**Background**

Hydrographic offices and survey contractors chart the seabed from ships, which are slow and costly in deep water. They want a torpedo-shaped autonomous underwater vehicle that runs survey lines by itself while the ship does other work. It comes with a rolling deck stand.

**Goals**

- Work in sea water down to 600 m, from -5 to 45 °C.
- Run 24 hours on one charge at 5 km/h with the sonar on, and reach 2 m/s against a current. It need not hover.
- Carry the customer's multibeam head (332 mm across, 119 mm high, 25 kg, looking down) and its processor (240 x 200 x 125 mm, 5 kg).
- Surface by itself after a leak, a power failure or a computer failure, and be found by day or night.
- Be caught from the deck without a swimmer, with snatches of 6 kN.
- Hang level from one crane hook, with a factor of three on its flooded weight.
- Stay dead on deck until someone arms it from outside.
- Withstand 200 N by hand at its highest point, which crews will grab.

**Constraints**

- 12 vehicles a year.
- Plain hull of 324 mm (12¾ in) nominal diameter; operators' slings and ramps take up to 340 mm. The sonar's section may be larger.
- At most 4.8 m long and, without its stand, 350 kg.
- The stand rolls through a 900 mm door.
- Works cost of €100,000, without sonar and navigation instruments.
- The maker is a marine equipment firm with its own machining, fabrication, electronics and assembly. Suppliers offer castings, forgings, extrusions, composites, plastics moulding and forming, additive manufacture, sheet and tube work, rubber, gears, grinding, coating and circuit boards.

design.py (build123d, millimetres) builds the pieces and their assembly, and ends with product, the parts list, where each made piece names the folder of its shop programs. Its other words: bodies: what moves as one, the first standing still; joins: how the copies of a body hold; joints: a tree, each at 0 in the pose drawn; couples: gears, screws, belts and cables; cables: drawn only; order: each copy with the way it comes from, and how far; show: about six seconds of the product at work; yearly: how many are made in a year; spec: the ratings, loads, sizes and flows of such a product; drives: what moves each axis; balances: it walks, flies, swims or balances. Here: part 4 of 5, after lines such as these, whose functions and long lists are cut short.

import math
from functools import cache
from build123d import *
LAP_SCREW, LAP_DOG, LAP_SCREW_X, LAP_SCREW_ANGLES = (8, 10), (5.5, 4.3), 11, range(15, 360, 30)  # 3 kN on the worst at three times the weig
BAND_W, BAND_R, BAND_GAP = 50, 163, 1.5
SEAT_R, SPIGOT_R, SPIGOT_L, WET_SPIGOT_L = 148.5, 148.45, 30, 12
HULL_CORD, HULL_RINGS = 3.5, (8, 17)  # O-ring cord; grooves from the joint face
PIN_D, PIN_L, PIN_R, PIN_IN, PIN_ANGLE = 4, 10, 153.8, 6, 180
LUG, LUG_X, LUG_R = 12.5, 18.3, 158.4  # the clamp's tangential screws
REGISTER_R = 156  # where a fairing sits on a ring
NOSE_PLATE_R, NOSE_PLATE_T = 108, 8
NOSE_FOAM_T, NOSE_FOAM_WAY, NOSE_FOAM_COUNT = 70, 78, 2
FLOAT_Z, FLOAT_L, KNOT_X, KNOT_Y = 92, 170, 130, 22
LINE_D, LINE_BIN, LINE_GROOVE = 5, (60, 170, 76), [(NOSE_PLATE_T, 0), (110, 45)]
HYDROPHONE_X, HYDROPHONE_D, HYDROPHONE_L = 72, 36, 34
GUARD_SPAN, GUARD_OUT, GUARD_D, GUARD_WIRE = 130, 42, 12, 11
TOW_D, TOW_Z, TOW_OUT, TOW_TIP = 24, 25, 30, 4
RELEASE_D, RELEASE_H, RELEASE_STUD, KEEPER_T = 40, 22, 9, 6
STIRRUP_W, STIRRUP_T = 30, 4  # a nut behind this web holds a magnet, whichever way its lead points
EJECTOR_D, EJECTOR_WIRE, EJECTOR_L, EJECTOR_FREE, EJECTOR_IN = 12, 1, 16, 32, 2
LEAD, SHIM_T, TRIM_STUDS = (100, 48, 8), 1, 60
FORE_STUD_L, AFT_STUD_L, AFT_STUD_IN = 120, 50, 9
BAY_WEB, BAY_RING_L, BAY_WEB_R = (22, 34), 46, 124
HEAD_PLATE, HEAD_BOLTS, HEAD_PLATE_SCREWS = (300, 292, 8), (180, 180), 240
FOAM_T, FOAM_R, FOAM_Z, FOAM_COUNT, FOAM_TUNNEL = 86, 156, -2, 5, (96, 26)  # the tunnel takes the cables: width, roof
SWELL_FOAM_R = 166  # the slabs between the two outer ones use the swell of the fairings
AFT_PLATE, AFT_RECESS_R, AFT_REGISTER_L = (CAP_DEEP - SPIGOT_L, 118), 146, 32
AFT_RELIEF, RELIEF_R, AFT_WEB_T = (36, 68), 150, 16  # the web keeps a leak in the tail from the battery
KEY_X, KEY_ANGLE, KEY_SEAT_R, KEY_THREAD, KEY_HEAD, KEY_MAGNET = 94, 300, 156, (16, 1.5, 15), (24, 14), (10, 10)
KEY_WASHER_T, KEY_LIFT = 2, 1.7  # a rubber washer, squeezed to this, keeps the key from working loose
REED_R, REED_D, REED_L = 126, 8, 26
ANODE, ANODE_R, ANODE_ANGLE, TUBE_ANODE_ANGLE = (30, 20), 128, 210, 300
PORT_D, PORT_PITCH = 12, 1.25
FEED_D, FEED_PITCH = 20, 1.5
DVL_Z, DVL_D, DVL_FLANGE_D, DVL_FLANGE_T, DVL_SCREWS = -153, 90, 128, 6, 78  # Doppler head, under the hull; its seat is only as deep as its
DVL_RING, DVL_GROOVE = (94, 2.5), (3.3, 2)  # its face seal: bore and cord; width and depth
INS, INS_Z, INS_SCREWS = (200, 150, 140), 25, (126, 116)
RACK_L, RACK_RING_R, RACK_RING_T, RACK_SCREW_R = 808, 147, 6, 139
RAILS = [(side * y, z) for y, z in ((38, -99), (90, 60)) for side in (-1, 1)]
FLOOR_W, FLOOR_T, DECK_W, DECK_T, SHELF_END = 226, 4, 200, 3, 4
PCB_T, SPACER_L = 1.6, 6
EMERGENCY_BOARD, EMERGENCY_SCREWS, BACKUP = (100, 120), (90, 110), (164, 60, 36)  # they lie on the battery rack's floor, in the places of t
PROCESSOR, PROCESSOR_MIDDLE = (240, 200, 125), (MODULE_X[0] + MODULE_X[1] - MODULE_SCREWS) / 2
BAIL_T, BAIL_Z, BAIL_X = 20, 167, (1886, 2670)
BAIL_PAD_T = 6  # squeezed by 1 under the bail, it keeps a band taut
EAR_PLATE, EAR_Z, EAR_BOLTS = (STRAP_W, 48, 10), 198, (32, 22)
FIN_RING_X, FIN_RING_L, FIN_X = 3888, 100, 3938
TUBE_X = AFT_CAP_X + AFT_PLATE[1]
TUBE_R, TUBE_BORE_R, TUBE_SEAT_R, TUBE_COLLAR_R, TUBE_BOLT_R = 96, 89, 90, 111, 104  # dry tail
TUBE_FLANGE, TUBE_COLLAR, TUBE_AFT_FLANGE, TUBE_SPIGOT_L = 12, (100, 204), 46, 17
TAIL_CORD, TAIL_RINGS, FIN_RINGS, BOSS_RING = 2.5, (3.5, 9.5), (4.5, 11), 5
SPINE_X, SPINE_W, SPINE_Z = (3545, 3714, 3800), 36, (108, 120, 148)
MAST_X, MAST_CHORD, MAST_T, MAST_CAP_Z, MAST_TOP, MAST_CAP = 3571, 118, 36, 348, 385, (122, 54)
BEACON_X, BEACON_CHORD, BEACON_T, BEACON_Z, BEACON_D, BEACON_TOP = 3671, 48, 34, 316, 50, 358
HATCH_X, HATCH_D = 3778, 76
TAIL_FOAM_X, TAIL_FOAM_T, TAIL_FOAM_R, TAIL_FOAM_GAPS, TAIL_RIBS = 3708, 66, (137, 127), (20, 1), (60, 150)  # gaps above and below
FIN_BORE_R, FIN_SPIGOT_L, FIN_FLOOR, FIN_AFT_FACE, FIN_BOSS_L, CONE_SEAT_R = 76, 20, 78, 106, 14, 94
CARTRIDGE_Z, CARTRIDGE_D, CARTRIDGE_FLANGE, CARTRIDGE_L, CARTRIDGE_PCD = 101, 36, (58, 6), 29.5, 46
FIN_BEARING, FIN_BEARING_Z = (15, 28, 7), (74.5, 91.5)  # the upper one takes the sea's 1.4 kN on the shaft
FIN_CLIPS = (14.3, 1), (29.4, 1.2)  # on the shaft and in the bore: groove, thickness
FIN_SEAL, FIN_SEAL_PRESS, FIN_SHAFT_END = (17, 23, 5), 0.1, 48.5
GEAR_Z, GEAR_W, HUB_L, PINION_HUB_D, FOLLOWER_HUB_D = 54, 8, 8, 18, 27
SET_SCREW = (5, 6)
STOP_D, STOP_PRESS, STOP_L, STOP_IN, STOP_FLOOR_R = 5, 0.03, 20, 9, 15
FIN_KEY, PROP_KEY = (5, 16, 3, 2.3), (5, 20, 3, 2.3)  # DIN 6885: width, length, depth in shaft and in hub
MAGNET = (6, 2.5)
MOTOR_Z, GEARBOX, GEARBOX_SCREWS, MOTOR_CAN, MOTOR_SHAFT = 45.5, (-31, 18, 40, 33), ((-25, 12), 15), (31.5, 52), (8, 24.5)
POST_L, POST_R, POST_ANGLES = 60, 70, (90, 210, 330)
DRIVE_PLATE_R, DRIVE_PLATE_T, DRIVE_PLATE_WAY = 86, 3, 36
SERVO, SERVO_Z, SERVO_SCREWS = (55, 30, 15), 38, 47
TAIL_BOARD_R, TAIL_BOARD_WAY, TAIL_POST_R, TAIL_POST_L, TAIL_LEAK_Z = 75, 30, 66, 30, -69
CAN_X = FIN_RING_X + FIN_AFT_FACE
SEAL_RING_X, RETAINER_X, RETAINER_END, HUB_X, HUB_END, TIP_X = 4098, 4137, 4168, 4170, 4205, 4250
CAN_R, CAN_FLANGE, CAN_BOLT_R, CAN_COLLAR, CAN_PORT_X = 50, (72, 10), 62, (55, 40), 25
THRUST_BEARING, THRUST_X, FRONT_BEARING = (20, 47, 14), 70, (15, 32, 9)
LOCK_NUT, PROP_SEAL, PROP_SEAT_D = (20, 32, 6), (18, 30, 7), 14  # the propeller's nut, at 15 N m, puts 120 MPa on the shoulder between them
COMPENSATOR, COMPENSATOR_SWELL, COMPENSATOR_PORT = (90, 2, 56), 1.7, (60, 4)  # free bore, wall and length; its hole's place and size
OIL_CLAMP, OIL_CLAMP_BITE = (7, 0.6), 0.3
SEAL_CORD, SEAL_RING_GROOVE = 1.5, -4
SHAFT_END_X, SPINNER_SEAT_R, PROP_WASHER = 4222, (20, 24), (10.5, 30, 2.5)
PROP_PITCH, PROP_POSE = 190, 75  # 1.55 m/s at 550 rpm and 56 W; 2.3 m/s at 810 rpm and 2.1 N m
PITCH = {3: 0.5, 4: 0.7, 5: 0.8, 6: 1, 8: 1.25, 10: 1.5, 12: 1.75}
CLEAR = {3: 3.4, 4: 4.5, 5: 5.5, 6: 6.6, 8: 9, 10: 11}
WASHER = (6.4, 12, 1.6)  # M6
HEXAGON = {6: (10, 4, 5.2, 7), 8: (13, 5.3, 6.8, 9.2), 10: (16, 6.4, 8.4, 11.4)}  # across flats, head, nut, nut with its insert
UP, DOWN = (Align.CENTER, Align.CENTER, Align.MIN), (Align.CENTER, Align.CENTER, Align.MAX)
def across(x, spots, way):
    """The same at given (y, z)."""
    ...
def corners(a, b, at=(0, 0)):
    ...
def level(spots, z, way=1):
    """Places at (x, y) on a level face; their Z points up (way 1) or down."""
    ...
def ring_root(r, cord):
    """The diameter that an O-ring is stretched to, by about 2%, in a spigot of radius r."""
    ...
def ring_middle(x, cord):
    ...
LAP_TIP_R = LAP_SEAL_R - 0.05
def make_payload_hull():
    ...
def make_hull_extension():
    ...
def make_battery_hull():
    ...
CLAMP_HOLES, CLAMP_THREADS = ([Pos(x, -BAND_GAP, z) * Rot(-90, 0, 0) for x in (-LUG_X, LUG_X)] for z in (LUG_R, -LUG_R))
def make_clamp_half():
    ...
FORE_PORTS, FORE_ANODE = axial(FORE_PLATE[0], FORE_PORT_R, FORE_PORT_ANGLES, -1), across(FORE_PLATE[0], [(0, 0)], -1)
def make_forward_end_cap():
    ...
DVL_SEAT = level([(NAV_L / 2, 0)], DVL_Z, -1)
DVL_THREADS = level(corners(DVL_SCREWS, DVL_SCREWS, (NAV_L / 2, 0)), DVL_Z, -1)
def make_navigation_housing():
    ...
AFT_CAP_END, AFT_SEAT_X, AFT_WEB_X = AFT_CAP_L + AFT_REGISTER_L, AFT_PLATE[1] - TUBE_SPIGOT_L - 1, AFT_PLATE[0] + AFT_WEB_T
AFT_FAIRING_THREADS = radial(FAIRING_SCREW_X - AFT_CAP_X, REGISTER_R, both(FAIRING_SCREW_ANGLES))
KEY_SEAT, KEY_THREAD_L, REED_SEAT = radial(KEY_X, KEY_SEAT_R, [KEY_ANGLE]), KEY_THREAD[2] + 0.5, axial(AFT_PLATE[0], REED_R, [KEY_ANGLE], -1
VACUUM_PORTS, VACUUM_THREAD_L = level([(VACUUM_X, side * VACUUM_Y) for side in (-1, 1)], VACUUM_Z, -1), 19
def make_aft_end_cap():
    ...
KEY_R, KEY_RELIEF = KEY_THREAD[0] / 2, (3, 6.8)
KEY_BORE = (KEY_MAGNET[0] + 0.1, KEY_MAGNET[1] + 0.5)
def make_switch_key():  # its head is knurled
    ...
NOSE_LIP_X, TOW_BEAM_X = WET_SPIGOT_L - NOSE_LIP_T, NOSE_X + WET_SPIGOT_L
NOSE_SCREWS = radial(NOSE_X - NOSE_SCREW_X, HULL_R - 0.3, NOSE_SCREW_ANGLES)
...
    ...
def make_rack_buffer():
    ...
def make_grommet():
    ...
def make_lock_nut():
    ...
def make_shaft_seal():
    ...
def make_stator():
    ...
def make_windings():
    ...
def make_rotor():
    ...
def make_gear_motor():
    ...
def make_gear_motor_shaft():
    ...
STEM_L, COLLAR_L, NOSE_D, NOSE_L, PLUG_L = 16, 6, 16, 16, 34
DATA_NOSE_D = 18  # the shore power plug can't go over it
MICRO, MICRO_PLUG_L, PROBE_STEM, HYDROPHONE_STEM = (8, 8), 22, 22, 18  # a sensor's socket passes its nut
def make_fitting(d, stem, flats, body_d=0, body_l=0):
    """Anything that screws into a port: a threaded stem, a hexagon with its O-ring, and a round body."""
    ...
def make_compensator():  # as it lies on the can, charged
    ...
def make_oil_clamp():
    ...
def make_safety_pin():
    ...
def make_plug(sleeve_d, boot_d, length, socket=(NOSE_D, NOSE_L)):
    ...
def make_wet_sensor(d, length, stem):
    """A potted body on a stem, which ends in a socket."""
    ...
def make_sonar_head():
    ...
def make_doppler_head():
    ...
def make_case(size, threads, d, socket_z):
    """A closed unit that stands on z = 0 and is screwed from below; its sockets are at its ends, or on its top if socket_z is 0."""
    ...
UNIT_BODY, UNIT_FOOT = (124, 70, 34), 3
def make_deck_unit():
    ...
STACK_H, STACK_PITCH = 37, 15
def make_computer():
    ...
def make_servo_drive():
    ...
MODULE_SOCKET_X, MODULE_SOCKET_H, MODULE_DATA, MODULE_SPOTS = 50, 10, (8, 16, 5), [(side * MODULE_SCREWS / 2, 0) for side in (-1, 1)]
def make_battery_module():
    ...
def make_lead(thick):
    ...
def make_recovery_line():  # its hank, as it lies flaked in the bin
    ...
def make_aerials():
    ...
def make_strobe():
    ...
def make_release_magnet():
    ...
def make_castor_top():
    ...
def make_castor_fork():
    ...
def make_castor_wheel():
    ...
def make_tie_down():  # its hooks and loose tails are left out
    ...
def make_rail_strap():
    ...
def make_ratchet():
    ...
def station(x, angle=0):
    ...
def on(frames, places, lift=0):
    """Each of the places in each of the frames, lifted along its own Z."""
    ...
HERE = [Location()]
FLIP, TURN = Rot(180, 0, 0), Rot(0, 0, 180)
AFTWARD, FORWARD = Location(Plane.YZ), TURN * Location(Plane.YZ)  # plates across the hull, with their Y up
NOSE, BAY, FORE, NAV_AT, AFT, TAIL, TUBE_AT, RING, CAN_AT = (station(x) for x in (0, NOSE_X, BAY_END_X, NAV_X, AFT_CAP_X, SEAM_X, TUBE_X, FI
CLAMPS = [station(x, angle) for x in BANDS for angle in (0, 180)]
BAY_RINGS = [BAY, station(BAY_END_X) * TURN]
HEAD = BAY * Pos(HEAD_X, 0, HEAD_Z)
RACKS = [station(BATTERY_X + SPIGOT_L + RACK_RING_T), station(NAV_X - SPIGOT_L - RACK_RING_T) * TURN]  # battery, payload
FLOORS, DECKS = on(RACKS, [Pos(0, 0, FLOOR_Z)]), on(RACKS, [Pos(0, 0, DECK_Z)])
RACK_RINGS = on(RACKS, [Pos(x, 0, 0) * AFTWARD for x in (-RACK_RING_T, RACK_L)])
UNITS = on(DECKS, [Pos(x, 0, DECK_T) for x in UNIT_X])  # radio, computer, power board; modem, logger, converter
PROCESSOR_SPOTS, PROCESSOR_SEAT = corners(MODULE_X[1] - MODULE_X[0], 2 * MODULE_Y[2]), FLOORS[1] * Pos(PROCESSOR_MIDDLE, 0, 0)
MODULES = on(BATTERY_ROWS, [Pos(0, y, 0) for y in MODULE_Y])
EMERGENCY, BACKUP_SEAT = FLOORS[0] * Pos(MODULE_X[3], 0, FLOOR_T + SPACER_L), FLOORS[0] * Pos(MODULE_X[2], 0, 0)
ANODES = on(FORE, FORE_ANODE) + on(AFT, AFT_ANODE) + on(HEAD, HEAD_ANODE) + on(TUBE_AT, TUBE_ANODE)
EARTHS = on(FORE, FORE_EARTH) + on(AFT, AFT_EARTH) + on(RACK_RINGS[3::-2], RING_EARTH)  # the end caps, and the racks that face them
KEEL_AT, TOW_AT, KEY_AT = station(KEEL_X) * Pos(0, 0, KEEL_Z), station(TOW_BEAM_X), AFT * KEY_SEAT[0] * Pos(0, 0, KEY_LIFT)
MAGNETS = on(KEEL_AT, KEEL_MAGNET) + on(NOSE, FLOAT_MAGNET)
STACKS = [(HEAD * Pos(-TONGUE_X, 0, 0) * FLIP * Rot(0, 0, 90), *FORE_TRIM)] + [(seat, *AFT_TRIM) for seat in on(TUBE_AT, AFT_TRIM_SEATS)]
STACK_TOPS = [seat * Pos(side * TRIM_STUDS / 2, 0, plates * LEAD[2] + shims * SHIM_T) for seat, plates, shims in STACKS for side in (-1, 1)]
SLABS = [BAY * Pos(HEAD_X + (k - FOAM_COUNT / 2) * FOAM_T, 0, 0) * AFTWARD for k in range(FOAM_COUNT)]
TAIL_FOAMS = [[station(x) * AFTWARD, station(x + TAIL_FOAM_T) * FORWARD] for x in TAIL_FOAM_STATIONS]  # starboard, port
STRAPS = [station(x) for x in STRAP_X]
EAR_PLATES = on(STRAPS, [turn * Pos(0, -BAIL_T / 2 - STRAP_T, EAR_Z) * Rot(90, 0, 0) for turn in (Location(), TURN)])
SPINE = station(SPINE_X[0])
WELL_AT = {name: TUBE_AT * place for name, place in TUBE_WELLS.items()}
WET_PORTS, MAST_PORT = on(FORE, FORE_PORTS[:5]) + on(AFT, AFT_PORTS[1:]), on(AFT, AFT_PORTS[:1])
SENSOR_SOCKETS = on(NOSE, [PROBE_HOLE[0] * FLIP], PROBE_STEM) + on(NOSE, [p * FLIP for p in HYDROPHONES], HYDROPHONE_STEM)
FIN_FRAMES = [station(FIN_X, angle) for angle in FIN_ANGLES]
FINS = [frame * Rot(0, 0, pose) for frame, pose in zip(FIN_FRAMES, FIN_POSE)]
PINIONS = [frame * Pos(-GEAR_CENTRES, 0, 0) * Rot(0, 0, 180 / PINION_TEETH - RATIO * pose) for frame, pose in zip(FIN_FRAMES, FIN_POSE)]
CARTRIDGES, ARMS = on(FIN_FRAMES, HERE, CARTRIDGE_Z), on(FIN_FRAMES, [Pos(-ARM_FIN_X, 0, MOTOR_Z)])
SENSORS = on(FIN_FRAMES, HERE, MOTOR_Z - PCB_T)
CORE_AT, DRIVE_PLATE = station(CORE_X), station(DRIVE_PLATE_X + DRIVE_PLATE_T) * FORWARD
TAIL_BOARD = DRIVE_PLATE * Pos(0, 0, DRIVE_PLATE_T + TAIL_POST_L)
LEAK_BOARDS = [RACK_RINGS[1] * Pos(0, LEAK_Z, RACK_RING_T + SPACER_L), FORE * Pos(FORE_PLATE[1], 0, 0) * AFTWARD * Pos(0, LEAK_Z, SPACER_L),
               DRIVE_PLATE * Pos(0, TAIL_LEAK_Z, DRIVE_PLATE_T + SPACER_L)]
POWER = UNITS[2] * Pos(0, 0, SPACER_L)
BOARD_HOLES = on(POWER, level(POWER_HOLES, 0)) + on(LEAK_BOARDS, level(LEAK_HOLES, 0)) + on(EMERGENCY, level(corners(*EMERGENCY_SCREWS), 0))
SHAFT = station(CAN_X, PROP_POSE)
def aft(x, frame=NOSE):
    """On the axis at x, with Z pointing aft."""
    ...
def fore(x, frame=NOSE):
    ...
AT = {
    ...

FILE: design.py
    "Clamp screw": on(CLAMPS, [p * FLIP for p in CLAMP_HOLES], LUG - BAND_GAP),
    "Bulkhead connector": WET_PORTS + [WELL_AT["power"]],
    "Data connector": [WELL_AT["data"]],
    "Cable plug": on(WET_PORTS, HERE, COLLAR_L),
    "Mast connector": MAST_PORT,
    "Mast plug": on(MAST_PORT, HERE, COLLAR_L),
    "Pressure sensor": on(FORE, FORE_PORTS[5:]),
    "Vacuum plug": on(AFT, VACUUM_PORTS),
    "Reed switch": on(AFT, REED_SEAT),
    "Switch key": [KEY_AT],
    "Key washer": on(KEY_AT, HERE, -KEY_WASHER_T),
    "Key magnet": on(KEY_AT, HERE, KEY_BORE[1] - KEY_THREAD[2] - KEY_MAGNET[1]),
    "Earth tag": EARTHS,
    "Earth screw": on(EARTHS, HERE, TAG_T),
    "Anode": ANODES,
    "Anode screw": on(ANODES, HERE, ANODE[1]),
    "Tail feed-through": fore(AFT_PLATE[0], AFT),
    "Doppler head": on(NAV_AT, DVL_SEAT),
    "Doppler O-ring": on(NAV_AT, DVL_SEAT, DVL_GROOVE[1] / 2),
    "Doppler screw": on(NAV_AT, DVL_THREADS, DVL_FLANGE_T),
    # nose
    "Nose ring": [BAY],
    "Nose fairing": [NOSE],
    "Nose screw": on(NOSE, NOSE_SCREWS),
    "Recovery float": [NOSE],
    "Float keeper": on(NOSE, level(FLOAT_HOLD, FLOAT_Z)),
    "Magnet washer": on(MAGNETS, [FLIP], STIRRUP_T),
    "Magnet nut, thread lock": on(MAGNETS, [FLIP], STIRRUP_T + WASHER[2]),
    "Recovery line": on(NOSE, level([(KNOT_X, 0)], SHELF_Z - LINE_BIN[2])),
    "Nose foam": [BAY * Pos(NOSE_LIP_X - k * NOSE_FOAM_T, 0, 0) * FORWARD for k in range(NOSE_FOAM_COUNT)],
    "Nose insert": on(NOSE, PLATE_HOLES, -NOSE_PLATE_T),
    "Nose plate": [NOSE],
    "Nose plate screw": on(NOSE, PLATE_HOLES),
    "Probe guard": [NOSE],
    "Guard nut": on(NOSE, GUARD_HOLES) + on(NOSE, [p * FLIP for p in GUARD_HOLES], NOSE_PLATE_T),
    "Tow bar": [NOSE * Pos(0, 0, TOW_Z)],
    "Tow beam": [TOW_AT],
    "Tow beam screw": on(TOW_AT, TOW_BEAM_HOLES),
    "Tow bolt, thread lock": on(TOW_AT, TOW_BOLT_HOLE),
    "Water probe": on(NOSE, PROBE_HOLE),
    "Hydrophone": on(NOSE, HYDROPHONES),
    "Sensor nut": on(NOSE, [PROBE_HOLE[0] * FLIP], NOSE_PLATE_T) + on(NOSE, [p * FLIP for p in HYDROPHONES], NOSE_T),
    "Sensor plug": SENSOR_SOCKETS,
    # sonar bay
    "Bay ring": BAY_RINGS,
    "Bay rail": on(BAY, [Pos(BAY_WEB[1], y, z) for y, z in BAY_BARS[:2]]),
    "Bay strut": on(BAY, [Pos(BAY_WEB[1], y, z) for y, z in BAY_BARS[2:]]),
    "Bay bolt": on(BAY_RINGS, BAY_RING_HOLES),
    "Head plate": [HEAD],
    "Head plate screw": on(HEAD, HEAD_PLATE_HOLES),
    "Fore trim stud, thread lock": on(HEAD, FORE_STUDS, FORE_STUD_L - HEAD_PLATE[2]),
    "Aft trim stud, thread lock": on(TUBE_AT, AFT_STUDS, AFT_STUD_L - AFT_STUD_IN),
    "Trim weight": [seat * Pos(0, 0, k * LEAD[2]) for seat, plates, _ in STACKS for k in range(plates)],
    "Trim shim": [seat * Pos(0, 0, plates * LEAD[2] + k * SHIM_T) for seat, plates, shims in STACKS for k in range(shims)],
    "Trim washer": STACK_TOPS,
    "Trim nut": on(STACK_TOPS, HERE, WASHER[2]),
    "Multibeam head": [HEAD],
    "Head bolt": on(HEAD, HEAD_HOLES),
    "Foam slab": [SLABS[0], SLABS[-1]],
    "Swell foam slab": SLABS[1:-1],
    "Port sonar fairing": [BAY],
    "Starboard sonar fairing": [BAY],
    "Bay screw": on(BAY, BAY_SCREWS) + on(BAY_RINGS[1], BAY_SCREWS),
    # racks
    "Rack ring": RACK_RINGS,
    "Rack buffer": RACK_RINGS[1::2],
    "Rack screw": on(RACK_RINGS[::2], RACK_RING_SCREWS),
    "Rack rail": on(RACKS, [Pos(0, y, z) for y, z in RAILS]),
    "Rail screw": on(RACKS, across(-RACK_RING_T, RAILS, -1) + across(RACK_L + RACK_RING_T, RAILS, 1)),
    "Rack floor": FLOORS,
    "Floor screw": on(FLOORS, FLOOR_SCREWS),
    "Rack deck": DECKS,
    "Deck screw, thread lock": on(DECKS, DECK_SCREWS),
    "Battery module": on(MODULES, HERE, FLOOR_T),
    "Module screw": on(MODULES, level(MODULE_SPOTS, 0, -1)) + on(PROCESSOR_SEAT, level(PROCESSOR_SPOTS, 0, -1))
    + on(BACKUP_SEAT, level(MODULE_SPOTS, 0, -1)),
    "Backup battery": on(BACKUP_SEAT, HERE, FLOOR_T),
    "Emergency board": [EMERGENCY],
    "Sonar processor": on(PROCESSOR_SEAT, HERE, FLOOR_T),
    "Inertial unit": [RACKS[0] * Pos(-RACK_RING_T, 0, INS_Z) * FORWARD],
    "Inertial screw": on(RACK_RINGS[0], RACK_RING_BOLTS[4:]),
    "Radio unit": UNITS[:1],
    "Mission computer": UNITS[1:2],
    "Power board": [POWER],
    "Acoustic modem": UNITS[3:4],
    "Data logger": UNITS[4:5],
    "Payload converter": UNITS[5:],
    "Unit screw": on([UNITS[0], UNITS[3], UNITS[5]], level(POWER_HOLES, UNIT_FOOT)) + on(DRIVE_PLATE, level(SERVO_SPOTS, DRIVE_PLATE_T + UNIT_FOOT)),
    "Stack screw": on(UNITS[1::3], level(STACK_SPOTS, STACK_H)),
    "Leak probe board": LEAK_BOARDS,
    "Board spacer": on(BOARD_HOLES, HERE, -SPACER_L),
    "Board screw": on(BOARD_HOLES, HERE, PCB_T),
    # bail
    "Bail": [STRAPS[0] * Pos(0, BAIL_T / 2, 0) * Rot(90, 0, 0)],
    "Bail pad": on(STRAPS, HERE, BAIL_Z - BAIL_PAD_T),
    "Band liner": STRAPS,
    "Bail band": STRAPS,
    "Ear plate": EAR_PLATES,
    "Bail bolt": on(EAR_PLATES[::2], level(corners(*EAR_BOLTS), EAR_PLATE[2])),
    "Bail nut": on(EAR_PLATES[1::2], level(corners(*EAR_BOLTS), EAR_PLATE[2])),
    # tail
    "Tail tube": [TUBE_AT],
    "Tube O-ring": [aft(TUBE_X - ring_middle(d, TAIL_CORD))[0] for d in TAIL_RINGS],
    "Tube bolt": on(TUBE_AT, [p * FLIP for p in TUBE_FORE_HOLES + TUBE_AFT_HOLES], TUBE_FLANGE),
    "Port tail fairing": [TAIL],
    "Starboard tail fairing": [TAIL],
    "Fore tail foam": TAIL_FOAMS[0],
    "Aft tail foam": TAIL_FOAMS[1],
    "Post screw": on(TUBE_AT, TUBE_POST_THREADS, POST_SEAT_R - TUBE_COLLAR_R),
    "Fairing screw": on(AFT, AFT_FAIRING_THREADS, TAIL_SCREW_R - REGISTER_R),
    "Power well": [WELL_AT["power"]],
    "Data well": [WELL_AT["data"]],
    "Well screw": on(TUBE_AT, WELL_THREADS["power"] + WELL_THREADS["data"], WELL_T),
    "Power cap": on(WELL_AT["power"], HERE, COLLAR_L),
    "Power cap sleeve": on(WELL_AT["power"], HERE, COLLAR_L + 8),
    "Data cap": on(WELL_AT["data"], HERE, COLLAR_L),
    "Mast spine": [SPINE],
    "Spine bolt": on(SPINE, SPINE_BOLTS, SPINE_BOLT_Z - SPINE_Z[2]),
    "Mast": [station(MAST_X)],
    "Mast insert": on(SPINE, SPINE_MAST_HOLES, MAST_BOLT_Z - SPINE_Z[2]),
    "Mast screw": on(SPINE, SPINE_MAST_HOLES),
    "Aerials": [station(MAST_X) * Pos(0, 0, MAST_CAP_Z + 5)],
    "Mast cap": [station(MAST_X) * Pos(0, 0, MAST_CAP_Z)],
    "Beacon post": [station(BEACON_X)],
    "Beacon washer": on(station(BEACON_X), BEACON_HOLES),
    "Beacon screw": on(station(BEACON_X), BEACON_HOLES, 1),
    "Strobe": [station(BEACON_X) * Pos(0, 0, BEACON_Z)],
    "Tail hatch": [station(HATCH_X)],
    "Hatch screw": [station(HATCH_X) * Pos(0, 0, HATCH_SCREW_Z)],
    "Release magnet": MAGNETS,
    "Ejector spring": on(KEEL_AT, level(KEEL_SPRINGS, -EJECTOR_IN)) + on(NOSE, level(FLOAT_SPRINGS, FLOAT_SPRING_Z)),
    "Weight rest": [KEEL_AT],
    "Rest screw": on(KEEL_AT, KEEL_BOLTS),
    "Drop weight": [KEEL_AT],
    "Weight keeper": on(KEEL_AT, [KEEL_KEEPER[0] * FLIP]),
    "Safety pin": on(KEEL_AT, safety_hole(REST_W)),
    # fin ring
    "Fin housing": [RING],
    "Fin housing O-ring": [aft(FIN_RING_X - ring_middle(d, TAIL_CORD))[0] for d in FIN_RINGS],
    "Stop pin": on(RING, STOP_SEATS, -STOP_IN),
    "Motor feed-through": on(RING, MOTOR_FEED),
    "Fin cartridge": CARTRIDGES,
    "Cartridge O-ring": on(CARTRIDGES, HERE, -ring_middle(CARTRIDGE_RING, CARTRIDGE_CORD)),
    "Cartridge screw": on(CARTRIDGES, CARTRIDGE_HOLES),
    "Fin seal": on(CARTRIDGES, HERE, CARTRIDGE_FLANGE[1] - FIN_SEAL[2]),
    "Fin bearing outer": on(FIN_FRAMES, HERE, FIN_BEARING_Z[0]),
    "Fin bearing inner": on(FINS, HERE, FIN_BEARING_Z[0]),
    "Fin thrust bearing outer": on(FIN_FRAMES, HERE, FIN_BEARING_Z[1]),
    "Fin thrust bearing inner": on(FINS, HERE, FIN_BEARING_Z[1]),
    "Bearing spacer": on(FIN_FRAMES, HERE, FIN_BEARING_Z[0] + FIN_BEARING[2]),
    "Bore circlip": on(FIN_FRAMES, HERE, FIN_BEARING_Z[0] - FIN_CLIPS[1][1]),
    "Shaft circlip": on(FINS, [TURN], FIN_CLIP_Z),  # its lugs lie opposite the bore circlip's
    "Fin shaft": FINS,
    "Fin key": on(FINS, [FIN_KEY_SEAT]),
    "Sensor magnet": on(FINS, HERE, FIN_SHAFT_END),
    "Fin follower": on(FINS, HERE, GEAR_Z),
    "Set screw, thread lock": [f * Pos(0, 0, GEAR_Z) * set_screw_at(2 * (r + SET_SCREW[1]))[0]
                               for frames, r in ((FINS, FIN_BEARING[0] / 2), (PINIONS, MOTOR_SHAFT[0] / 2 - 1)) for f in frames],
    "Upper fin": FINS[:1],
    "Lower fin": FINS[1:],
    "Fin screw, thread lock": on(FINS, [FIN_SCREW]),
    "Core plate": [CORE_AT],
    "Core screw": on(CORE_AT, CORE_HOLES + CORE_ARM_HOLES),
    "Grommet": on(CORE_AT, CORE_WAYS[1:2]),
    "Actuator plate": ARMS,
    "Fin gear motor": on(ARMS, [Pos(ARM_MOTOR_X, 0, 0)]),
    "Fin motor shaft": on(PINIONS, HERE, MOTOR_Z),
    "Motor screw": on(ARMS, ARM_HOLES),
    "Fin pinion": on(PINIONS, HERE, GEAR_Z),
    "Angle sensor board": SENSORS,
    "Sensor screw": on(SENSORS, level(SENSOR_HOLES, 0, -1)) + on(TAIL_BOARD, level(TAIL_HOLES, PCB_T)),
    "Core standoff": on(CORE_AT, CORE_POST_THREADS),
    "Drive plate": [DRIVE_PLATE],
    "Drive plate screw": on(DRIVE_PLATE, DRIVE_PLATE_HOLES),

    "Servo drive": [DRIVE_PLATE * Pos(0, SERVO_Z, DRIVE_PLATE_T)],
    "Board standoff": on(DRIVE_PLATE, level(TAIL_HOLES, DRIVE_PLATE_T)),
    "Tail board": [TAIL_BOARD],
    # thruster
    "Motor can": [CAN_AT],
    "Can O-ring": aft(ring_middle(BOSS_RING, TAIL_CORD), CAN_AT),
    "Can bolt": on(CAN_AT, CAN_HOLES),
    "Oil compensator": [station(CAN_X + CAN_COLLAR[1])],
    "Compensator clamp": [aft(CAN_COLLAR[1] + x, CAN_AT)[0] for x in (1, COMPENSATOR[2] - OIL_CLAMP[0] - 1)],
    "Oil fill valve": on(CAN_AT, CAN_FILL),
    "Bleed screw": on(station(SEAL_RING_X), BLEED_PORT) + on(CAN_AT, CAN_VENT),
    "Thruster stator": fore(STATOR_END, CAN_AT),
    "Thruster windings": fore(STATOR_END, CAN_AT),
    "Thruster rotor": fore(ROTOR_END, SHAFT),
    "Propeller shaft": [SHAFT],
    "Front bearing outer": aft(FRONT_BEARING_X, CAN_AT),
    "Front bearing inner": aft(FRONT_BEARING_X, SHAFT),
    "Thrust bearing outer": aft(THRUST_X, CAN_AT) + aft(THRUST_X + THRUST_BEARING[2], CAN_AT),
    "Thrust bearing inner": aft(THRUST_X, SHAFT) + aft(THRUST_X + THRUST_BEARING[2], SHAFT),
    "Bearing lock nut": aft(THRUST_END, SHAFT),
    "Cone fairing": [station(CONE_X)],
    "Seal housing": [station(SEAL_RING_X)],
    "Seal housing O-ring": aft(SEAL_RING_X + ring_middle(SEAL_RING_GROOVE, SEAL_CORD)),
    "Shaft seal": fore(SEAL_RING_X + SEAL_SEAT_X + PROP_SEAL[2]),
    "Seal retainer": [station(RETAINER_X)],
    "Thruster screw": on(station(SEAL_RING_X), SEAL_RING_HOLES, GRIP - SEAL_RING_L) + on(station(RETAINER_X), RETAINER_HOLES, GRIP - RETAINER_L),
    "Propeller key": [SHAFT * PROP_KEY_SEAT],
    "Propeller bush": [station(HUB_X, PROP_POSE)],
    "Propeller": [station(HUB_X, PROP_POSE)],
    "Propeller washer": aft(PROP_SEAT_END, SHAFT),
    "Propeller nut": aft(PROP_SEAT_END + PROP_WASHER[2], SHAFT),
    "Spinner": [station(HUB_END, PROP_POSE)],
    "Spinner screw, thread lock": aft(SHAFT_L + GRIP, SHAFT),
}


def placed(name, piece):
    return [place * piece for place in AT[name]]


if __name__ == "__main__":
    assembly = Compound(children=[
        *placed("Cradle rail", make_cradle_rail()),  # Cradle rail
        *placed("Cradle cross tube", make_cradle_cross_tube()),  # Cradle cross tube
        *placed("Cradle post", make_cradle_post()),  # Cradle post
        *placed("Cradle arm", make_cradle_arm()),  # Cradle arm
        *placed("Cradle chock", make_cradle_chock()),  # Cradle chock
        *placed("Rail cap", make_rail_cap()),  # Rail cap
        *placed("Chock pad", make_chock_pad()),  # Chock pad
        *placed("Castor plate", make_castor_plate()),  # Castor plate
        *placed("Castor top", make_castor_top()),  # Castor top
        *placed("Castor fork", make_castor_fork()),  # Castor fork
        *placed("Castor wheel", make_castor_wheel()),  # Castor wheel
        *placed("Castor bolt", make_bolt(10, 16)),  # Castor bolt
        *placed("Tie-down strap", make_tie_down()),  # Tie-down strap
        *placed("Strap ratchet", make_ratchet()),  # Strap ratchet
        *placed("Rail strap", make_rail_strap()),  # Rail strap
        *placed("Forward end cap", make_forward_end_cap()),  # Forward end cap
        *placed("Payload hull", make_payload_hull()),  # Payload hull
        *placed("Hull extension", make_hull_extension()),  # Hull extension
        *placed("Lap O-ring", make_o_ring(ring_root(LAP_TIP_R, HULL_CORD), HULL_CORD)),  # Lap O-ring
        *placed("Lap screw, thread lock", make_dog_screw()),  # Lap screw, thread lock
        *placed("Navigation housing", make_navigation_housing()),  # Navigation housing
        *placed("Battery hull", make_battery_hull()),  # Battery hull
        *placed("Aft end cap", make_aft_end_cap()),  # Aft end cap
        *placed("Hull O-ring", make_o_ring(ring_root(SPIGOT_R, HULL_CORD), HULL_CORD)),  # Hull O-ring
        *placed("Joint pin", make_pin(PIN_D, PIN_L)),  # Joint pin
        *placed("Clamp half", make_clamp_half()),  # Clamp half
        *placed("Clamp screw", make_cap_screw(4, 25)),  # Clamp screw
        *placed("Bulkhead connector", make_fitting(PORT_D, STEM_L, 19, NOSE_D, NOSE_L)),  # Bulkhead connector
        *placed("Data connector", make_fitting(PORT_D, STEM_L, 19, DATA_NOSE_D, NOSE_L)),  # Data connector
        *placed("Cable plug", make_plug(20, 14, PLUG_L)),  # Cable plug
        *placed("Mast connector", make_fitting(PORT_D, STEM_L, 19, NOSE_D, NOSE_L)),  # Mast connector
        *placed("Mast plug", make_plug(20, 14, PLUG_L)),  # Mast plug
        *placed("Pressure sensor", make_fitting(PORT_D, STEM_L, 24, 24, 40)),  # Pressure sensor
        *placed("Vacuum plug", make_fitting(PORT_D, STEM_L, 19, 12, 8)),  # Vacuum plug
        *placed("Reed switch", make_fitting(REED_D, REED_L, 13)),  # Reed switch
        *placed("Switch key", make_switch_key()),  # Switch key
        *placed("Key washer", make_sleeve(2 * KEY_RELIEF[1], KEY_HEAD[0], KEY_WASHER_T)),  # Key washer
        *placed("Key magnet", make_disc(*KEY_MAGNET)),  # Key magnet
        *placed("Earth tag", make_earth_tag()),  # Earth tag
        *placed("Earth screw", make_cap_screw(5, 8)),  # Earth screw
        *placed("Anode", make_sleeve(CLEAR[6], *ANODE)),  # Anode
        *placed("Anode screw", make_cap_screw(6, 30)),  # Anode screw
        *placed("Tail feed-through", make_fitting(FEED_D, AFT_WEB_T, 27, 22, 10)),  # Tail feed-through
        *placed("Doppler head", make_doppler_head()),  # Doppler head
        *placed("Doppler O-ring", make_o_ring(*DVL_RING)),  # Doppler O-ring
        *placed("Doppler screw", make_cap_screw(5, 16)),  # Doppler screw
        *placed("Nose ring", make_nose_ring()),  # Nose ring
        *placed("Nose fairing", make_nose_fairing()),  # Nose fairing
        *placed("Nose screw", make_sunk_screw(5, 16)),  # Nose screw
        *placed("Recovery float", make_recovery_float()),  # Recovery float
        *placed("Float keeper", make_float_keeper()),  # Float keeper
        *placed("Magnet washer", make_sleeve(*WASHER)),  # Magnet washer
        *placed("Magnet nut, thread lock", make_nut(6, HEXAGON[6][0], 3)),  # Magnet nut, thread lock
        *placed("Recovery line", make_recovery_line()),  # Recovery line
        *placed("Nose foam", make_nose_foam()),  # Nose foam
        *placed("Nose insert", make_sleeve(5, 6, 8, DOWN)),  # Nose insert
        *placed("Nose plate", make_nose_plate()),  # Nose plate
        *placed("Nose plate screw", make_sunk_screw(5, 16)),  # Nose plate screw
        *placed("Probe guard", make_probe_guard()),  # Probe guard
        *placed("Guard nut", make_nut(GUARD_D, 18, 6)),  # Guard nut
        *placed("Tow bar", make_tow_bar()),  # Tow bar
        *placed("Tow beam", make_tow_beam()),  # Tow beam
        *placed("Tow beam screw", make_sunk_screw(5, 14)),  # Tow beam screw
        *placed("Tow bolt, thread lock", make_bolt(TOW_THREAD[0], 50)),  # Tow bolt, thread lock
        *placed("Water probe", make_wet_sensor(24, 34, PROBE_STEM)),  # Water probe
        *placed("Hydrophone", make_wet_sensor(HYDROPHONE_D, HYDROPHONE_L, HYDROPHONE_STEM)),  # Hydrophone
        *placed("Sensor nut", make_nut(PORT_D, 18, 6)),  # Sensor nut
        *placed("Sensor plug", make_plug(12, 9, MICRO_PLUG_L, MICRO)),  # Sensor plug
        *placed("Bay ring", make_bay_ring()),  # Bay ring
        *placed("Bay rail", make_bay_rail()),  # Bay rail
        *placed("Bay strut", make_bay_strut()),  # Bay strut
        *placed("Bay bolt", make_cap_screw(8, 30)),  # Bay bolt
        *placed("Head plate", make_head_plate()),  # Head plate
        *placed("Head plate screw", make_cap_screw(6, 25)),  # Head plate screw
        *placed("Fore trim stud, thread lock", make_stud(FORE_STUD_L)),  # Fore trim stud, thread lock
        *placed("Aft trim stud, thread lock", make_stud(AFT_STUD_L)),  # Aft trim stud, thread lock
        *placed("Trim weight", make_lead(LEAD[2])),  # Trim weight
        *placed("Trim shim", make_lead(SHIM_T)),  # Trim shim
        *placed("Trim washer", make_sleeve(*WASHER)),  # Trim washer
        *placed("Trim nut", make_nut(6, HEXAGON[6][0], *HEXAGON[6][2:])),  # Trim nut
        *placed("Multibeam head", make_sonar_head()),  # Multibeam head
        *placed("Head bolt", make_cap_screw(8, 20)),  # Head bolt
        *placed("Foam slab", make_foam_slab(FOAM_R)),  # Foam slab
        *placed("Swell foam slab", make_foam_slab(SWELL_FOAM_R)),  # Swell foam slab
        *placed("Port sonar fairing", make_port_sonar_fairing()),  # Port sonar fairing
        *placed("Starboard sonar fairing", make_starboard_sonar_fairing()),  # Starboard sonar fairing
        *placed("Bay screw", make_sunk_screw(4, 12)),  # Bay screw
        *placed("Rack ring", make_rack_ring()),  # Rack ring
        *placed("Rack buffer", make_rack_buffer()),  # Rack buffer
        *placed("Rack screw", make_cap_screw(5, 16)),  # Rack screw
        *placed("Rack rail", make_rack_rail()),  # Rack rail
        *placed("Rail screw", make_cap_screw(6, 20)),  # Rail screw
        *placed("Rack floor", make_rack_floor()),  # Rack floor
        *placed("Floor screw", make_sunk_screw(4, 12)),  # Floor screw
        *placed("Rack deck", make_rack_deck()),  # Rack deck
        *placed("Deck screw, thread lock", make_cap_screw(4, 12)),  # Deck screw, thread lock
        *placed("Battery module", make_battery_module()),  # Battery module
        *placed("Module screw", make_cap_screw(5, 12)),  # Module screw
        *placed("Backup battery", make_case(BACKUP, MODULE_SPOTS, 5, 0)),  # Backup battery
        *placed("Emergency board", make_emergency_board()),  # Emergency board
        *placed("Sonar processor", make_case(PROCESSOR, PROCESSOR_SPOTS, 5, PROCESSOR[2] / 2)),  # Sonar processor
        *placed("Inertial unit", make_case((*INS[1:], INS[0]), corners(*INS_SCREWS), 6, 0)),  # Inertial unit
        *placed("Inertial screw", make_cap_screw(6, 16)),  # Inertial screw
        *placed("Radio unit", make_deck_unit()),  # Radio unit
        *placed("Mission computer", make_computer()),  # Mission computer
        *placed("Power board", make_power_board()),  # Power board
        *placed("Acoustic modem", make_deck_unit()),  # Acoustic modem
        *placed("Data logger", make_computer()),  # Data logger
        *placed("Payload converter", make_deck_unit()),  # Payload converter
        *placed("Unit screw", make_cap_screw(3, 6)),  # Unit screw
        *placed("Stack screw", make_cap_screw(3, 40)),  # Stack screw
        *placed("Leak probe board", make_leak_board()),  # Leak probe board
        *placed("Board spacer", make_sleeve(3.2, 6, SPACER_L)),  # Board spacer
        *placed("Board screw", make_cap_screw(3, 12)),  # Board screw
        *placed("Bail", make_bail()),  # Bail
        *placed("Bail pad", make_bail_pad()),  # Bail pad
        *placed("Band liner", make_band_liner()),  # Band liner
        *placed("Bail band", make_bail_band()),  # Bail band
        *placed("Ear plate", make_ear_plate()),  # Ear plate
        *placed("Bail bolt", make_bolt(8, 55)),  # Bail bolt
        *placed("Bail nut", make_nut(8, HEXAGON[8][0], *HEXAGON[8][2:])),  # Bail nut
        *placed("Tail tube", make_tail_tube()),  # Tail tube
        *placed("Tube O-ring", make_o_ring(ring_root(TUBE_R - 0.05, TAIL_CORD), TAIL_CORD)),  # Tube O-ring
        *placed("Tube bolt", make_cap_screw(6, 25)),  # Tube bolt
        *placed("Port tail fairing", make_port_tail_fairing()),  # Port tail fairing
        *placed("Starboard tail fairing", make_starboard_tail_fairing()),  # Starboard tail fairing
        *placed("Fore tail foam", make_tail_foam(TAIL_FOAM_R[0])),  # Fore tail foam
        *placed("Aft tail foam", make_tail_foam(TAIL_FOAM_R[1])),  # Aft tail foam
        *placed("Post screw", make_cap_screw(5, 16)),  # Post screw
        *placed("Fairing screw", make_sunk_screw(5, 16)),  # Fairing screw
        *placed("Power well", make_power_well()),  # Power well
        *placed("Data well", make_data_well()),  # Data well
        *placed("Well screw", make_sunk_screw(3, 10)),  # Well screw
        *placed("Power cap", make_plug(24, 20, PLUG_L + 2)),  # Power cap
        *placed("Power cap sleeve", make_sleeve(24, 48, 16)),  # Power cap sleeve
        *placed("Data cap", make_plug(22, 18, PLUG_L + 2, (DATA_NOSE_D, NOSE_L))),  # Data cap
        *placed("Mast spine", make_mast_spine()),  # Mast spine
        *placed("Spine bolt", make_cap_screw(6, 20)),  # Spine bolt
        *placed("Mast", make_mast()),  # Mast
        *placed("Mast insert", make_sleeve(6, 7, 12, DOWN)),  # Mast insert
        *placed("Mast screw", make_cap_screw(6, 16)),  # Mast screw
        *placed("Aerials", make_aerials()),  # Aerials
        *placed("Mast cap", make_mast_cap()),  # Mast cap
        *placed("Beacon post", make_beacon_post()),  # Beacon post
        *placed("Beacon washer", make_sleeve(5.3, 10, 1)),  # Beacon washer
        *placed("Beacon screw", make_cap_screw(5, 30)),  # Beacon screw
        *placed("Strobe", make_strobe()),  # Strobe
        *placed("Tail hatch", make_tail_hatch()),  # Tail hatch
        *placed("Hatch screw", make_sunk_screw(5, 30)),  # Hatch screw
        *placed("Release magnet", make_release_magnet()),  # Release magnet
        *placed("Ejector spring", make_sleeve(EJECTOR_D - 2 * EJECTOR_WIRE, EJECTOR_D, EJECTOR_L)),  # Ejector spring
        *placed("Weight rest", make_weight_rest()),  # Weight rest
        *placed("Rest screw", make_cap_screw(5, 20)),  # Rest screw
        *placed("Drop weight", make_drop_weight()),  # Drop weight
        *placed("Weight keeper", make_float_keeper()),  # Weight keeper
        *placed("Safety pin", make_safety_pin()),  # Safety pin
        *placed("Fin housing", make_fin_housing()),  # Fin housing
        *placed("Fin housing O-ring", make_o_ring(ring_root(TUBE_SEAT_R - 0.05, TAIL_CORD), TAIL_CORD)),  # Fin housing O-ring
        *placed("Stop pin", make_pin(STOP_D, STOP_L)),  # Stop pin
        *placed("Motor feed-through", make_fitting(PORT_D, FIN_BOSS_END - FIN_FLOOR, 17)),  # Motor feed-through
        *placed("Fin cartridge", make_fin_cartridge()),  # Fin cartridge
        *placed("Cartridge O-ring", make_o_ring(ring_root(CARTRIDGE_D / 2 - 0.02, CARTRIDGE_CORD), CARTRIDGE_CORD)),  # Cartridge O-ring
        *placed("Cartridge screw", make_sunk_screw(4, 16)),  # Cartridge screw
        *placed("Fin seal", make_sleeve(FIN_SEAL[0], FIN_SEAL[1] + FIN_SEAL_PRESS, FIN_SEAL[2])),  # Fin seal
        *placed("Fin bearing outer", make_race(FIN_BEARING, True)),  # Fin bearing outer
        *placed("Fin bearing inner", make_race(FIN_BEARING, False)),  # Fin bearing inner
        *placed("Fin thrust bearing outer", make_race(FIN_BEARING, True)),  # Fin thrust bearing outer
        *placed("Fin thrust bearing inner", make_race(FIN_BEARING, False)),  # Fin thrust bearing inner
        *placed("Bearing spacer", make_bearing_spacer()),  # Bearing spacer
        *placed("Bore circlip", make_circlip(*FIN_CLIPS[1], -2.9, -4.8, 6)),  # Bore circlip
        *placed("Shaft circlip", make_circlip(*FIN_CLIPS[0], 2.2, 3.6, 3.6)),  # Shaft circlip
        *placed("Fin shaft", make_fin_shaft()),  # Fin shaft
        *placed("Fin key", make_key(FIN_KEY)),  # Fin key
        *placed("Sensor magnet", make_pin(*MAGNET)),  # Sensor magnet
        *placed("Fin follower", make_fin_follower()),  # Fin follower
        *placed("Set screw, thread lock", make_set_screw()),  # Set screw, thread lock
        *placed("Upper fin", make_fin()),  # Upper fin
        *placed("Lower fin", make_fin()),  # Lower fin
        *placed("Fin screw, thread lock", make_sunk_screw(5, 16)),  # Fin screw, thread lock
        *placed("Core plate", make_core_plate()),  # Core plate
        *placed("Core screw", make_cap_screw(4, 16)),  # Core screw
        *placed("Grommet", make_grommet()),  # Grommet
        *placed("Actuator plate", make_actuator_plate()),  # Actuator plate
        *placed("Fin gear motor", make_gear_motor()),  # Fin gear motor
        *placed("Fin motor shaft", make_gear_motor_shaft()),  # Fin motor shaft
        *placed("Motor screw", make_sunk_screw(4, 16)),  # Motor screw
        *placed("Fin pinion", make_fin_pinion()),  # Fin pinion
        *placed("Angle sensor board", make_angle_sensor_board()),  # Angle sensor board
        *placed("Sensor screw", make_cap_screw(3, 8)),  # Sensor screw
        *placed("Core standoff", make_standoff(4, 7, POST_L, 8)),  # Core standoff
        *placed("Drive plate", make_drive_plate()),  # Drive plate
        *placed("Drive plate screw", make_cap_screw(4, 12)),  # Drive plate screw
        *placed("Servo drive", make_servo_drive()),  # Servo drive
        *placed("Board standoff", make_standoff(3, 5.5, TAIL_POST_L, 6)),  # Board standoff
        *placed("Tail board", make_tail_board()),  # Tail board
        *placed("Motor can", make_motor_can()),  # Motor can
        *placed("Can O-ring", make_o_ring(ring_root(FIN_BOSS_R, TAIL_CORD), TAIL_CORD)),  # Can O-ring
        *placed("Can bolt", make_cap_screw(6, 20)),  # Can bolt
        *placed("Oil compensator", make_compensator()),  # Oil compensator
        *placed("Compensator clamp", make_oil_clamp()),  # Compensator clamp
        *placed("Oil fill valve", make_fitting(OIL_PORT[0], FILL_STEM, 13, 10, 10)),  # Oil fill valve
        *placed("Bleed screw", make_cap_screw(6, 8)),  # Bleed screw
        *placed("Thruster stator", make_stator()),  # Thruster stator
        *placed("Thruster windings", make_windings()),  # Thruster windings
        *placed("Thruster rotor", make_rotor()),  # Thruster rotor
        *placed("Propeller shaft", make_propeller_shaft()),  # Propeller shaft
        *placed("Front bearing outer", make_race(FRONT_BEARING, True)),  # Front bearing outer
        *placed("Front bearing inner", make_race(FRONT_BEARING, False)),  # Front bearing inner
        *placed("Thrust bearing outer", make_race(THRUST_BEARING, True)),  # Thrust bearing outer
        *placed("Thrust bearing inner", make_race(THRUST_BEARING, False)),  # Thrust bearing inner
        *placed("Bearing lock nut", make_lock_nut()),  # Bearing lock nut
        *placed("Cone fairing", make_cone_fairing()),  # Cone fairing
        *placed("Seal housing", make_seal_housing()),  # Seal housing
        *placed("Seal housing O-ring", make_o_ring(ring_root(THRUST_R - 0.03, SEAL_CORD), SEAL_CORD)),  # Seal housing O-ring
        *placed("Shaft seal", make_shaft_seal()),  # Shaft seal
        *placed("Seal retainer", make_seal_retainer()),  # Seal retainer
        *placed("Thruster screw", make_cap_screw(4, 25)),  # Thruster screw
        *placed("Propeller key", make_key(PROP_KEY)),  # Propeller key
        *placed("Propeller bush", make_propeller_bush()),  # Propeller bush
        *placed("Propeller", make_propeller()),  # Propeller
        *placed("Propeller washer", make_sleeve(*PROP_WASHER)),  # Propeller washer
        *placed("Propeller nut", make_nut(10, HEXAGON[10][0], *HEXAGON[10][2:])),  # Propeller nut
        *placed("Spinner", make_spinner()),  # Spinner
        *placed("Spinner screw, thread lock", make_cap_screw(4, 25)),  # Spinner screw, thread lock
    ])


# ======== The product
ALU, STEEL = "aluminium 6061-T6", "stainless steel 316"
YELLOW, ORANGE, BLACK, RAW = "#f0cd1e paint", "#ea4a1e paint", "#1d1e22 anodised", "aluminium"
CASTOR = "swivel castor, top plate 140 x 110, 200 x 50 rubber, 200 kg, stainless, with total lock"
GEAR_MOTOR = "worm gear motor 24 V 14 W, 10 rpm, 3.5 N m, 300:1, ball-raced 8 mm shaft, with suppressor"
MOTOR = "frameless brushless motor kit 24 V 250 W, 2.4 N m at 1000 rpm, stator 85 across and 23 long, with Hall sensors"
THRUST = "angular contact ball bearing 7204 B, 20 x 47 x 14, for pairing"
FIN_THRUST = "angular contact ball bearing 7902, 15 x 28 x 7, 25 degrees"
FOAM = {"grade": "rigid syntactic buoyancy foam, 400 kg/m3, for 1,000 m, crushing at 15 MPa"}
POWER_CAP = "pressure-proof dummy plug with locking ring for the shore power connector"


def made(material, finish):
    return {"material": material, "finish": finish}


def standard(name):
    return {"bought": name, "material": STEEL, "finish": "stainless steel"}


def seal(name):
    return {"bought": name, "material": "rubber NBR", "finish": "black rubber"}


def bought(name, material, finish, grams, threads=None):
    return {"bought": name, "material": material, "finish": finish, "grams": grams} | ({"threads": threads} if threads else {})


def thread(d, pitch, start, end, male=False):
    return {"male": male, "d": d, "pitch": pitch, "from": start, "to": end}


def stem(d, pitch, length):
    return thread(d, pitch, (0, 0, 0), (0, 0, -length), True)


def female(d, spots, depth):
    return [thread(d, PITCH[d], (x, y, 0), (x, y, depth)) for x, y in spots]


def standoff(d, length, stud, grams):
    return bought(f"male-female hexagon standoff M{d} x {length} + {stud}, brass", "brass", "brass", grams,
                  [stem(d, PITCH[d], stud), thread(d, PITCH[d], (0, 0, length), (0, 0, length - 3 * d))])


def wet_sensor(length):
    return [stem(PORT_D, PORT_PITCH, length), thread(MICRO[0], 1, (0, 0, -length), (0, 0, -length - MICRO[1]), True)]


PLUG_THREAD, SLEEVE_THREAD = thread(NOSE_D, 1.5, (0, 0, COLLAR_L), (0, 0, COLLAR_L + NOSE_L), True), thread(NOSE_D, 1.5, (0, 0, 0), (0, 0, NOSE_L))
DATA_THREAD = {"d": DATA_NOSE_D, "pitch": 1}
PIECES = {
    "Cradle rail": made(ALU, RAW),
    "Cradle cross tube": made(ALU, RAW),
    "Cradle post": made(ALU, RAW),
    "Cradle arm": made(ALU, RAW),
    "Cradle chock": made(ALU, RAW),
    "Rail cap": made(ALU, RAW),
    "Chock pad": made("rubber EPDM", "black rubber"),
    "Castor plate": made(ALU, RAW),
    "Castor top": bought(CASTOR, STEEL, "stainless steel", 470),
    "Castor fork": bought(CASTOR, STEEL, "dark grey paint", 1330),
    "Castor wheel": bought(CASTOR, "rubber", "black rubber", 1300),
    "Castor bolt": standard("ISO4017 M10x16"),
    "Tie-down strap": bought("tie-down webbing 45 mm, 1000 daN", "fabric", "#f2591c fabric", 120),
    "Strap ratchet": bought("ratchet buckle for 45 mm webbing, 1000 daN", STEEL, "#e0402a paint", 480),
    "Rail strap": bought("cam buckle strap 25 mm, 250 daN", "fabric", "#1c2748 fabric", 70),
    "Forward end cap": made(ALU, YELLOW),
    "Payload hull": made(ALU, YELLOW),
    "Hull extension": made(ALU, YELLOW),
    "Lap O-ring": seal("ORING 297x3.5"),
    "Lap screw, thread lock": bought("set screw M8 x 10 with a full dog point 5.5 x 4.3, A4", STEEL, "stainless steel", 2.4,
                                     [stem(LAP_SCREW[0], PITCH[8], LAP_SCREW[1] - LAP_DOG[1])]),
    "Navigation housing": made(ALU, YELLOW),
    "Battery hull": made(ALU, YELLOW),
    "Aft end cap": made(ALU, YELLOW) | {"threads": [thread(FEED_D, FEED_PITCH, (AFT_PLATE[0], 0, 0), (AFT_WEB_X, 0, 0)),
                                                    thread(*KEY_THREAD[:2], *[tuple((KEY_SEAT[0] * Pos(0, 0, -z)).position) for z in (0, KEY_THREAD_L)])]},
    "Hull O-ring": seal("ORING 285x3.5"),
    "Joint pin": standard("ISO2338 4x10"),
    "Clamp half": made(ALU, BLACK),
    "Clamp screw": standard("ISO4762 M4x25"),
    "Bulkhead connector": bought("underwater bulkhead connector M12 x 1.25, 8 pins, 20 A, 700 bar, with O-ring", STEEL, "stainless steel", 55,
                                 [stem(PORT_D, PORT_PITCH, STEM_L), PLUG_THREAD]),
    "Data connector": bought("underwater Ethernet bulkhead connector M12 x 1.25, 8 pins, M18 x 1 locking thread, 700 bar, with O-ring", STEEL,
                             "stainless steel", 60, [stem(PORT_D, PORT_PITCH, STEM_L), PLUG_THREAD | DATA_THREAD]),
    "Cable plug": bought("moulded underwater cable plug, 8 pins, keyed, with locking sleeve", "acetal", "black plastic", 25, [SLEEVE_THREAD]),
    "Mast connector": bought("hybrid underwater bulkhead connector M12 x 1.25, 50 ohm coax to 3 GHz and 4 pins, 700 bar, with O-ring", STEEL,
                             "stainless steel", 55, [stem(PORT_D, PORT_PITCH, STEM_L), PLUG_THREAD]),
    "Mast plug": bought("moulded underwater cable plug, 50 ohm coax and 4 pins, keyed, with locking sleeve", "acetal", "black plastic", 25, [SLEEVE_THREAD]),
    "Pressure sensor": bought("depth sensor 0 to 70 bar, 12 V, RS-485, M12 x 1.25, with O-ring", STEEL, "stainless steel", 150,
                              [stem(PORT_D, PORT_PITCH, STEM_L)]),
    "Vacuum plug": bought("vacuum port and relief valve M12 x 1.25, with O-ring", STEEL, "stainless steel", 35, [stem(PORT_D, PORT_PITCH, STEM_L)]),
    "Reed switch": bought("reed switch in an M8 barrel, make contact, 2 mT, 100 V 0.5 A, with lead", STEEL, "stainless steel", 12,
                          [stem(REED_D, PITCH[REED_D], REED_L)]),
    "Switch key": made("PVC", "black plastic") | {"threads": [thread(*KEY_THREAD[:2], (0, 0, -KEY_RELIEF[0]), (0, 0, -KEY_THREAD[2]), True)]},
    "Key washer": bought("flat rubber washer 13.6 x 24 x 2, 60 Shore A", "rubber EPDM", "black rubber", 0.7),
    "Key magnet": bought("disc magnet 10 x 10, N42, epoxy-coated", "neodymium", "black paint", 5.9),
    "Earth tag": bought("bare crimp ring terminal M5, 1.5 to 2.5 mm2", "copper, tinned", "tin", 0.8),
    "Earth screw": standard("ISO4762 M5x8"),
    "Anode": bought("zinc anode 30 x 20, bored for M6", "zinc", "zinc alloy", 95),
    "Anode screw": standard("ISO4762 M6x30"),
    "Tail feed-through": bought("potted feed-through connector M20 x 1.5, 12 pins, 25 A, 100 bar, with O-ring", STEEL, "stainless steel", 110,
                                [stem(FEED_D, FEED_PITCH, AFT_WEB_T)]),
    "Doppler head": bought("Doppler velocity log 600 kHz, four beams, 24 V 8 W, flange mount", "aluminium", "black plastic", 1900),
    "Doppler O-ring": seal("ORING 94x2.5"),
    "Doppler screw": standard("ISO4762 M5x16"),
    "Nose ring": made(ALU, BLACK),
    "Nose fairing": made("PA12", YELLOW),
    "Nose screw": standard("ISO10642 M5x16"),
    "Recovery float": made("foam", YELLOW) | FOAM,
    "Float keeper": made("stainless steel 430", "stainless steel"),
    "Magnet washer": standard("ISO7089 M6"),
    "Magnet nut, thread lock": standard("ISO4035 M6"),
    "Recovery line": bought("floating HMPE rope 5 mm, 20 m, 20 kN", "polyethylene rope", "white fabric", 280),
    "Nose foam": made("foam", "#e8dfc0 plastic") | FOAM,
    "Nose insert": standard("INSERT M5x8"),
    "Nose plate": made(ALU, BLACK),
    "Nose plate screw": standard("ISO10642 M5x16"),
    "Probe guard": made(STEEL, "stainless steel") | {"threads": [thread(GUARD_D, PITCH[GUARD_D], (GUARD_IN, y, 0), (GUARD_IN - GUARD_THREAD, y, 0), True)
        for y in (-GUARD_SPAN / 2, GUARD_SPAN / 2)]},
    "Guard nut": standard("ISO4035 M12"),
    "Tow bar": made(ALU, BLACK),
    "Tow beam": made(ALU, BLACK),
    "Tow beam screw": standard("ISO10642 M5x14"),
    "Tow bolt, thread lock": standard("ISO4017 M10x50"),
    "Water probe": bought("conductivity and temperature probe, M12 x 1.25, 12 V 0.3 W, with micro socket", "titanium", "stainless steel", 90,
                          wet_sensor(PROBE_STEM)),
    "Hydrophone": bought("acoustic modem transducer 25 kHz, potted, M12 x 1.25, with micro socket", "polyurethane", "black rubber", 130,
                         wet_sensor(HYDROPHONE_STEM)),
    "Sensor nut": standard("ISO4035 M12x1.25"),
    "Sensor plug": bought("moulded micro underwater plug M8 x 1, 4 pins, keyed, with locking sleeve", "acetal", "black plastic", 5,
                          [thread(MICRO[0], 1, (0, 0, 0), (0, 0, MICRO[1]))]),
    "Bay ring": made(ALU, BLACK),

    "Bay rail": made(ALU, BLACK),
    "Bay strut": made(ALU, BLACK),
    "Bay bolt": standard("ISO4762 M8x30"),
    "Head plate": made(ALU, BLACK),
    "Head plate screw": standard("ISO4762 M6x25"),
    "Fore trim stud, thread lock": standard(f"ROD M6x{FORE_STUD_L}"),
    "Aft trim stud, thread lock": standard(f"ROD M6x{AFT_STUD_L}"),
    "Trim weight": bought("lead ballast plate 100 x 48 x 8, coated, with two holes", "lead", "dark grey paint", 427),
    "Trim shim": bought("lead ballast plate 100 x 48 x 1, coated, with two holes", "lead", "dark grey paint", 53),
    "Trim washer": standard("ISO7089 M6"),
    "Trim nut": standard("ISO7040 M6"),
    "Multibeam head": bought("multibeam echo sounder head 300 kHz, 332 x 119, sealed, 24 V 25 W", "titanium", "#4a2028 plastic", 25000,
                             female(8, corners(*HEAD_BOLTS), -15)),
    "Head bolt": standard("ISO4762 M8x20"),
    "Foam slab": made("foam", "#e8dfc0 plastic") | FOAM,
    "Swell foam slab": made("foam", "#e8dfc0 plastic") | FOAM,
    "Port sonar fairing": made("ABS", YELLOW),
    "Starboard sonar fairing": made("ABS", YELLOW),
    "Bay screw": standard("ISO10642 M4x12"),
    "Rack ring": made(ALU, RAW),
    "Rack buffer": bought("rubber edge trim for 6 mm plate, 930 long", "rubber EPDM", "black rubber", 32),
    "Rack screw": standard("ISO4762 M5x16"),
    "Rack rail": made(ALU, RAW),
    "Rail screw": standard("ISO4762 M6x20"),
    "Rack floor": made(ALU, RAW),
    "Floor screw": standard("ISO10642 M4x12"),
    "Rack deck": made(ALU, RAW),
    "Deck screw, thread lock": standard("ISO4762 M4x12"),
    "Battery module": bought("lithium-ion battery module 7S8P 18650, 2.9 Ah cells, 25.2 V 23.2 Ah 585 Wh, with protection board, thermistor and RS-485 monitor",
                             "lithium-ion cells", "#2f6fb5 plastic", 2800, female(5, MODULE_SPOTS, 10)),
    "Module screw": standard("ISO4762 M5x12"),
    "Backup battery": bought("primary battery pack 18 V 5 Ah, six lithium manganese dioxide C cells, with fuse and protection diodes", "lithium cells",
                             "grey plastic", 400, female(5, MODULE_SPOTS, 12)),
    "Emergency board": made("FR4", "green"),
    "Sonar processor": bought("multibeam processing unit 24 V 60 W", "aluminium", "grey paint", 5000, female(5, PROCESSOR_SPOTS, 12)),
    "Inertial unit": bought("inertial navigation unit, ring laser gyros, 24 V 15 W", "aluminium", "black paint", 5500, female(6, corners(*INS_SCREWS), 12)),
    "Inertial screw": standard("ISO4762 M6x16"),
    "Radio unit": bought("GPS, Iridium and Wi-Fi unit with a triplexer for one coaxial lead, a strobe output, and RS-232 and RS-485 host ports, 12 V 3 W",
                         "aluminium", "grey paint", 400),
    "Mission computer": bought("PC/104 computer stack with serial and Ethernet cards, 5 V 6 W", "FR4", "green", 330),
    "Power board": made("FR4", "green"),
    "Acoustic modem": bought("acoustic modem electronics with RS-232 and RS-485 host ports, 12 V 2 W", "aluminium", "blue paint", 450),
    "Data logger": bought("PC/104 data logger with solid-state disk, 5 V 5 W", "FR4", "green", 330),
    "Payload converter": bought("isolated DC-DC converter 18 to 36 V in, 24, 12 and 5 V out, 150 W, with remote on and off", "aluminium", "black paint", 600),
    "Unit screw": standard("ISO4762 M3x6"),
    "Stack screw": standard("ISO4762 M3x40"),
    "Leak probe board": made("FR4", "green"),
    "Board spacer": bought("aluminium round spacer M3 x 6, plain, outside 6", "aluminium", RAW, 0.33),
    "Board screw": standard("ISO4762 M3x12"),
    "Bail": made(ALU, "#9a9da2 anodised"),
    "Bail pad": made("rubber EPDM", "black rubber"),
    "Band liner": made("rubber EPDM", "black rubber"),
    "Bail band": made(STEEL, "stainless steel"),
    "Ear plate": made(STEEL, "stainless steel"),
    "Bail bolt": standard("ISO4017 M8x55"),
    "Bail nut": standard("ISO7040 M8"),
    "Tail tube": made(ALU, BLACK),
    "Tube O-ring": seal("ORING 184x2.5"),
    "Tube bolt": standard("ISO4762 M6x25"),
    "Port tail fairing": made("PA12", YELLOW),
    "Starboard tail fairing": made("PA12", YELLOW),
    "Fore tail foam": made("foam", "black plastic") | FOAM,
    "Aft tail foam": made("foam", "black plastic") | FOAM,
    "Post screw": standard("ISO4762 M5x16"),
    "Fairing screw": standard("ISO10642 M5x16"),
    "Power well": made("PA12", "black plastic"),
    "Data well": made("PA12", "black plastic"),
    "Well screw": standard("ISO10642 M3x10"),
    "Power cap": bought(POWER_CAP, "acetal", "black plastic", 25, [SLEEVE_THREAD]),
    "Power cap sleeve": bought(POWER_CAP, "acetal", "#a3242a plastic", 25),
    "Data cap": bought("pressure-proof dummy plug for the data connector", "acetal", "black plastic", 20, [SLEEVE_THREAD | DATA_THREAD]),
    "Mast spine": made(ALU, BLACK),
    "Spine bolt": standard("ISO4762 M6x20"),
    "Mast": made("PA12", ORANGE),
    "Mast insert": standard("INSERT M6x12"),
    "Mast screw": standard("ISO4762 M6x16"),
    "Aerials": bought("potted GPS, Iridium and Wi-Fi aerial with triplexer, 100 bar, and a 6 mm in-line socket for a strobe", "ceramic", "white plastic", 70),
    "Mast cap": made("PA12", ORANGE),
    "Beacon post": made("PA12", ORANGE),
    "Beacon washer": standard("ISO7089 M5"),
    "Beacon screw": standard("ISO4762 M5x30"),
    "Strobe": bought("potted LED recovery strobe 12 V 1 W, 100 bar, with lead and 6 mm plug", "polyurethane", "#b8942c plastic", 90),
    "Tail hatch": made("PA12", YELLOW),
    "Hatch screw": standard("ISO10642 M5x30"),
    "Release magnet": bought("potted holding magnet 40 x 22, 300 N, with release coil 12 V 6 W, M6 stud", "neodymium magnet in a steel pot",
                             "stainless steel", 180, [stem(6, PITCH[6], RELEASE_STUD)]),
    "Ejector spring": bought(f"compression spring {EJECTOR_WIRE} x {EJECTOR_D} x {EJECTOR_FREE} free, 7 active coils, 0.93 N/mm, stainless 316", STEEL,
                             "stainless steel", 2),
    "Weight rest": made("PA12", "black plastic"),
    "Rest screw": standard("ISO4762 M5x20"),
    "Drop weight": made("mild steel S235", "black paint"),
    "Weight keeper": made("stainless steel 430", "stainless steel") | {"folder": "float_keeper"},
    "Safety pin": bought("detent pin 8 x 89 grip, with sprung ball and pull ring, stainless 316", STEEL, "stainless steel", 50),
    "Fin housing": made(ALU, BLACK),
    "Fin housing O-ring": seal("ORING 172x2.5"),
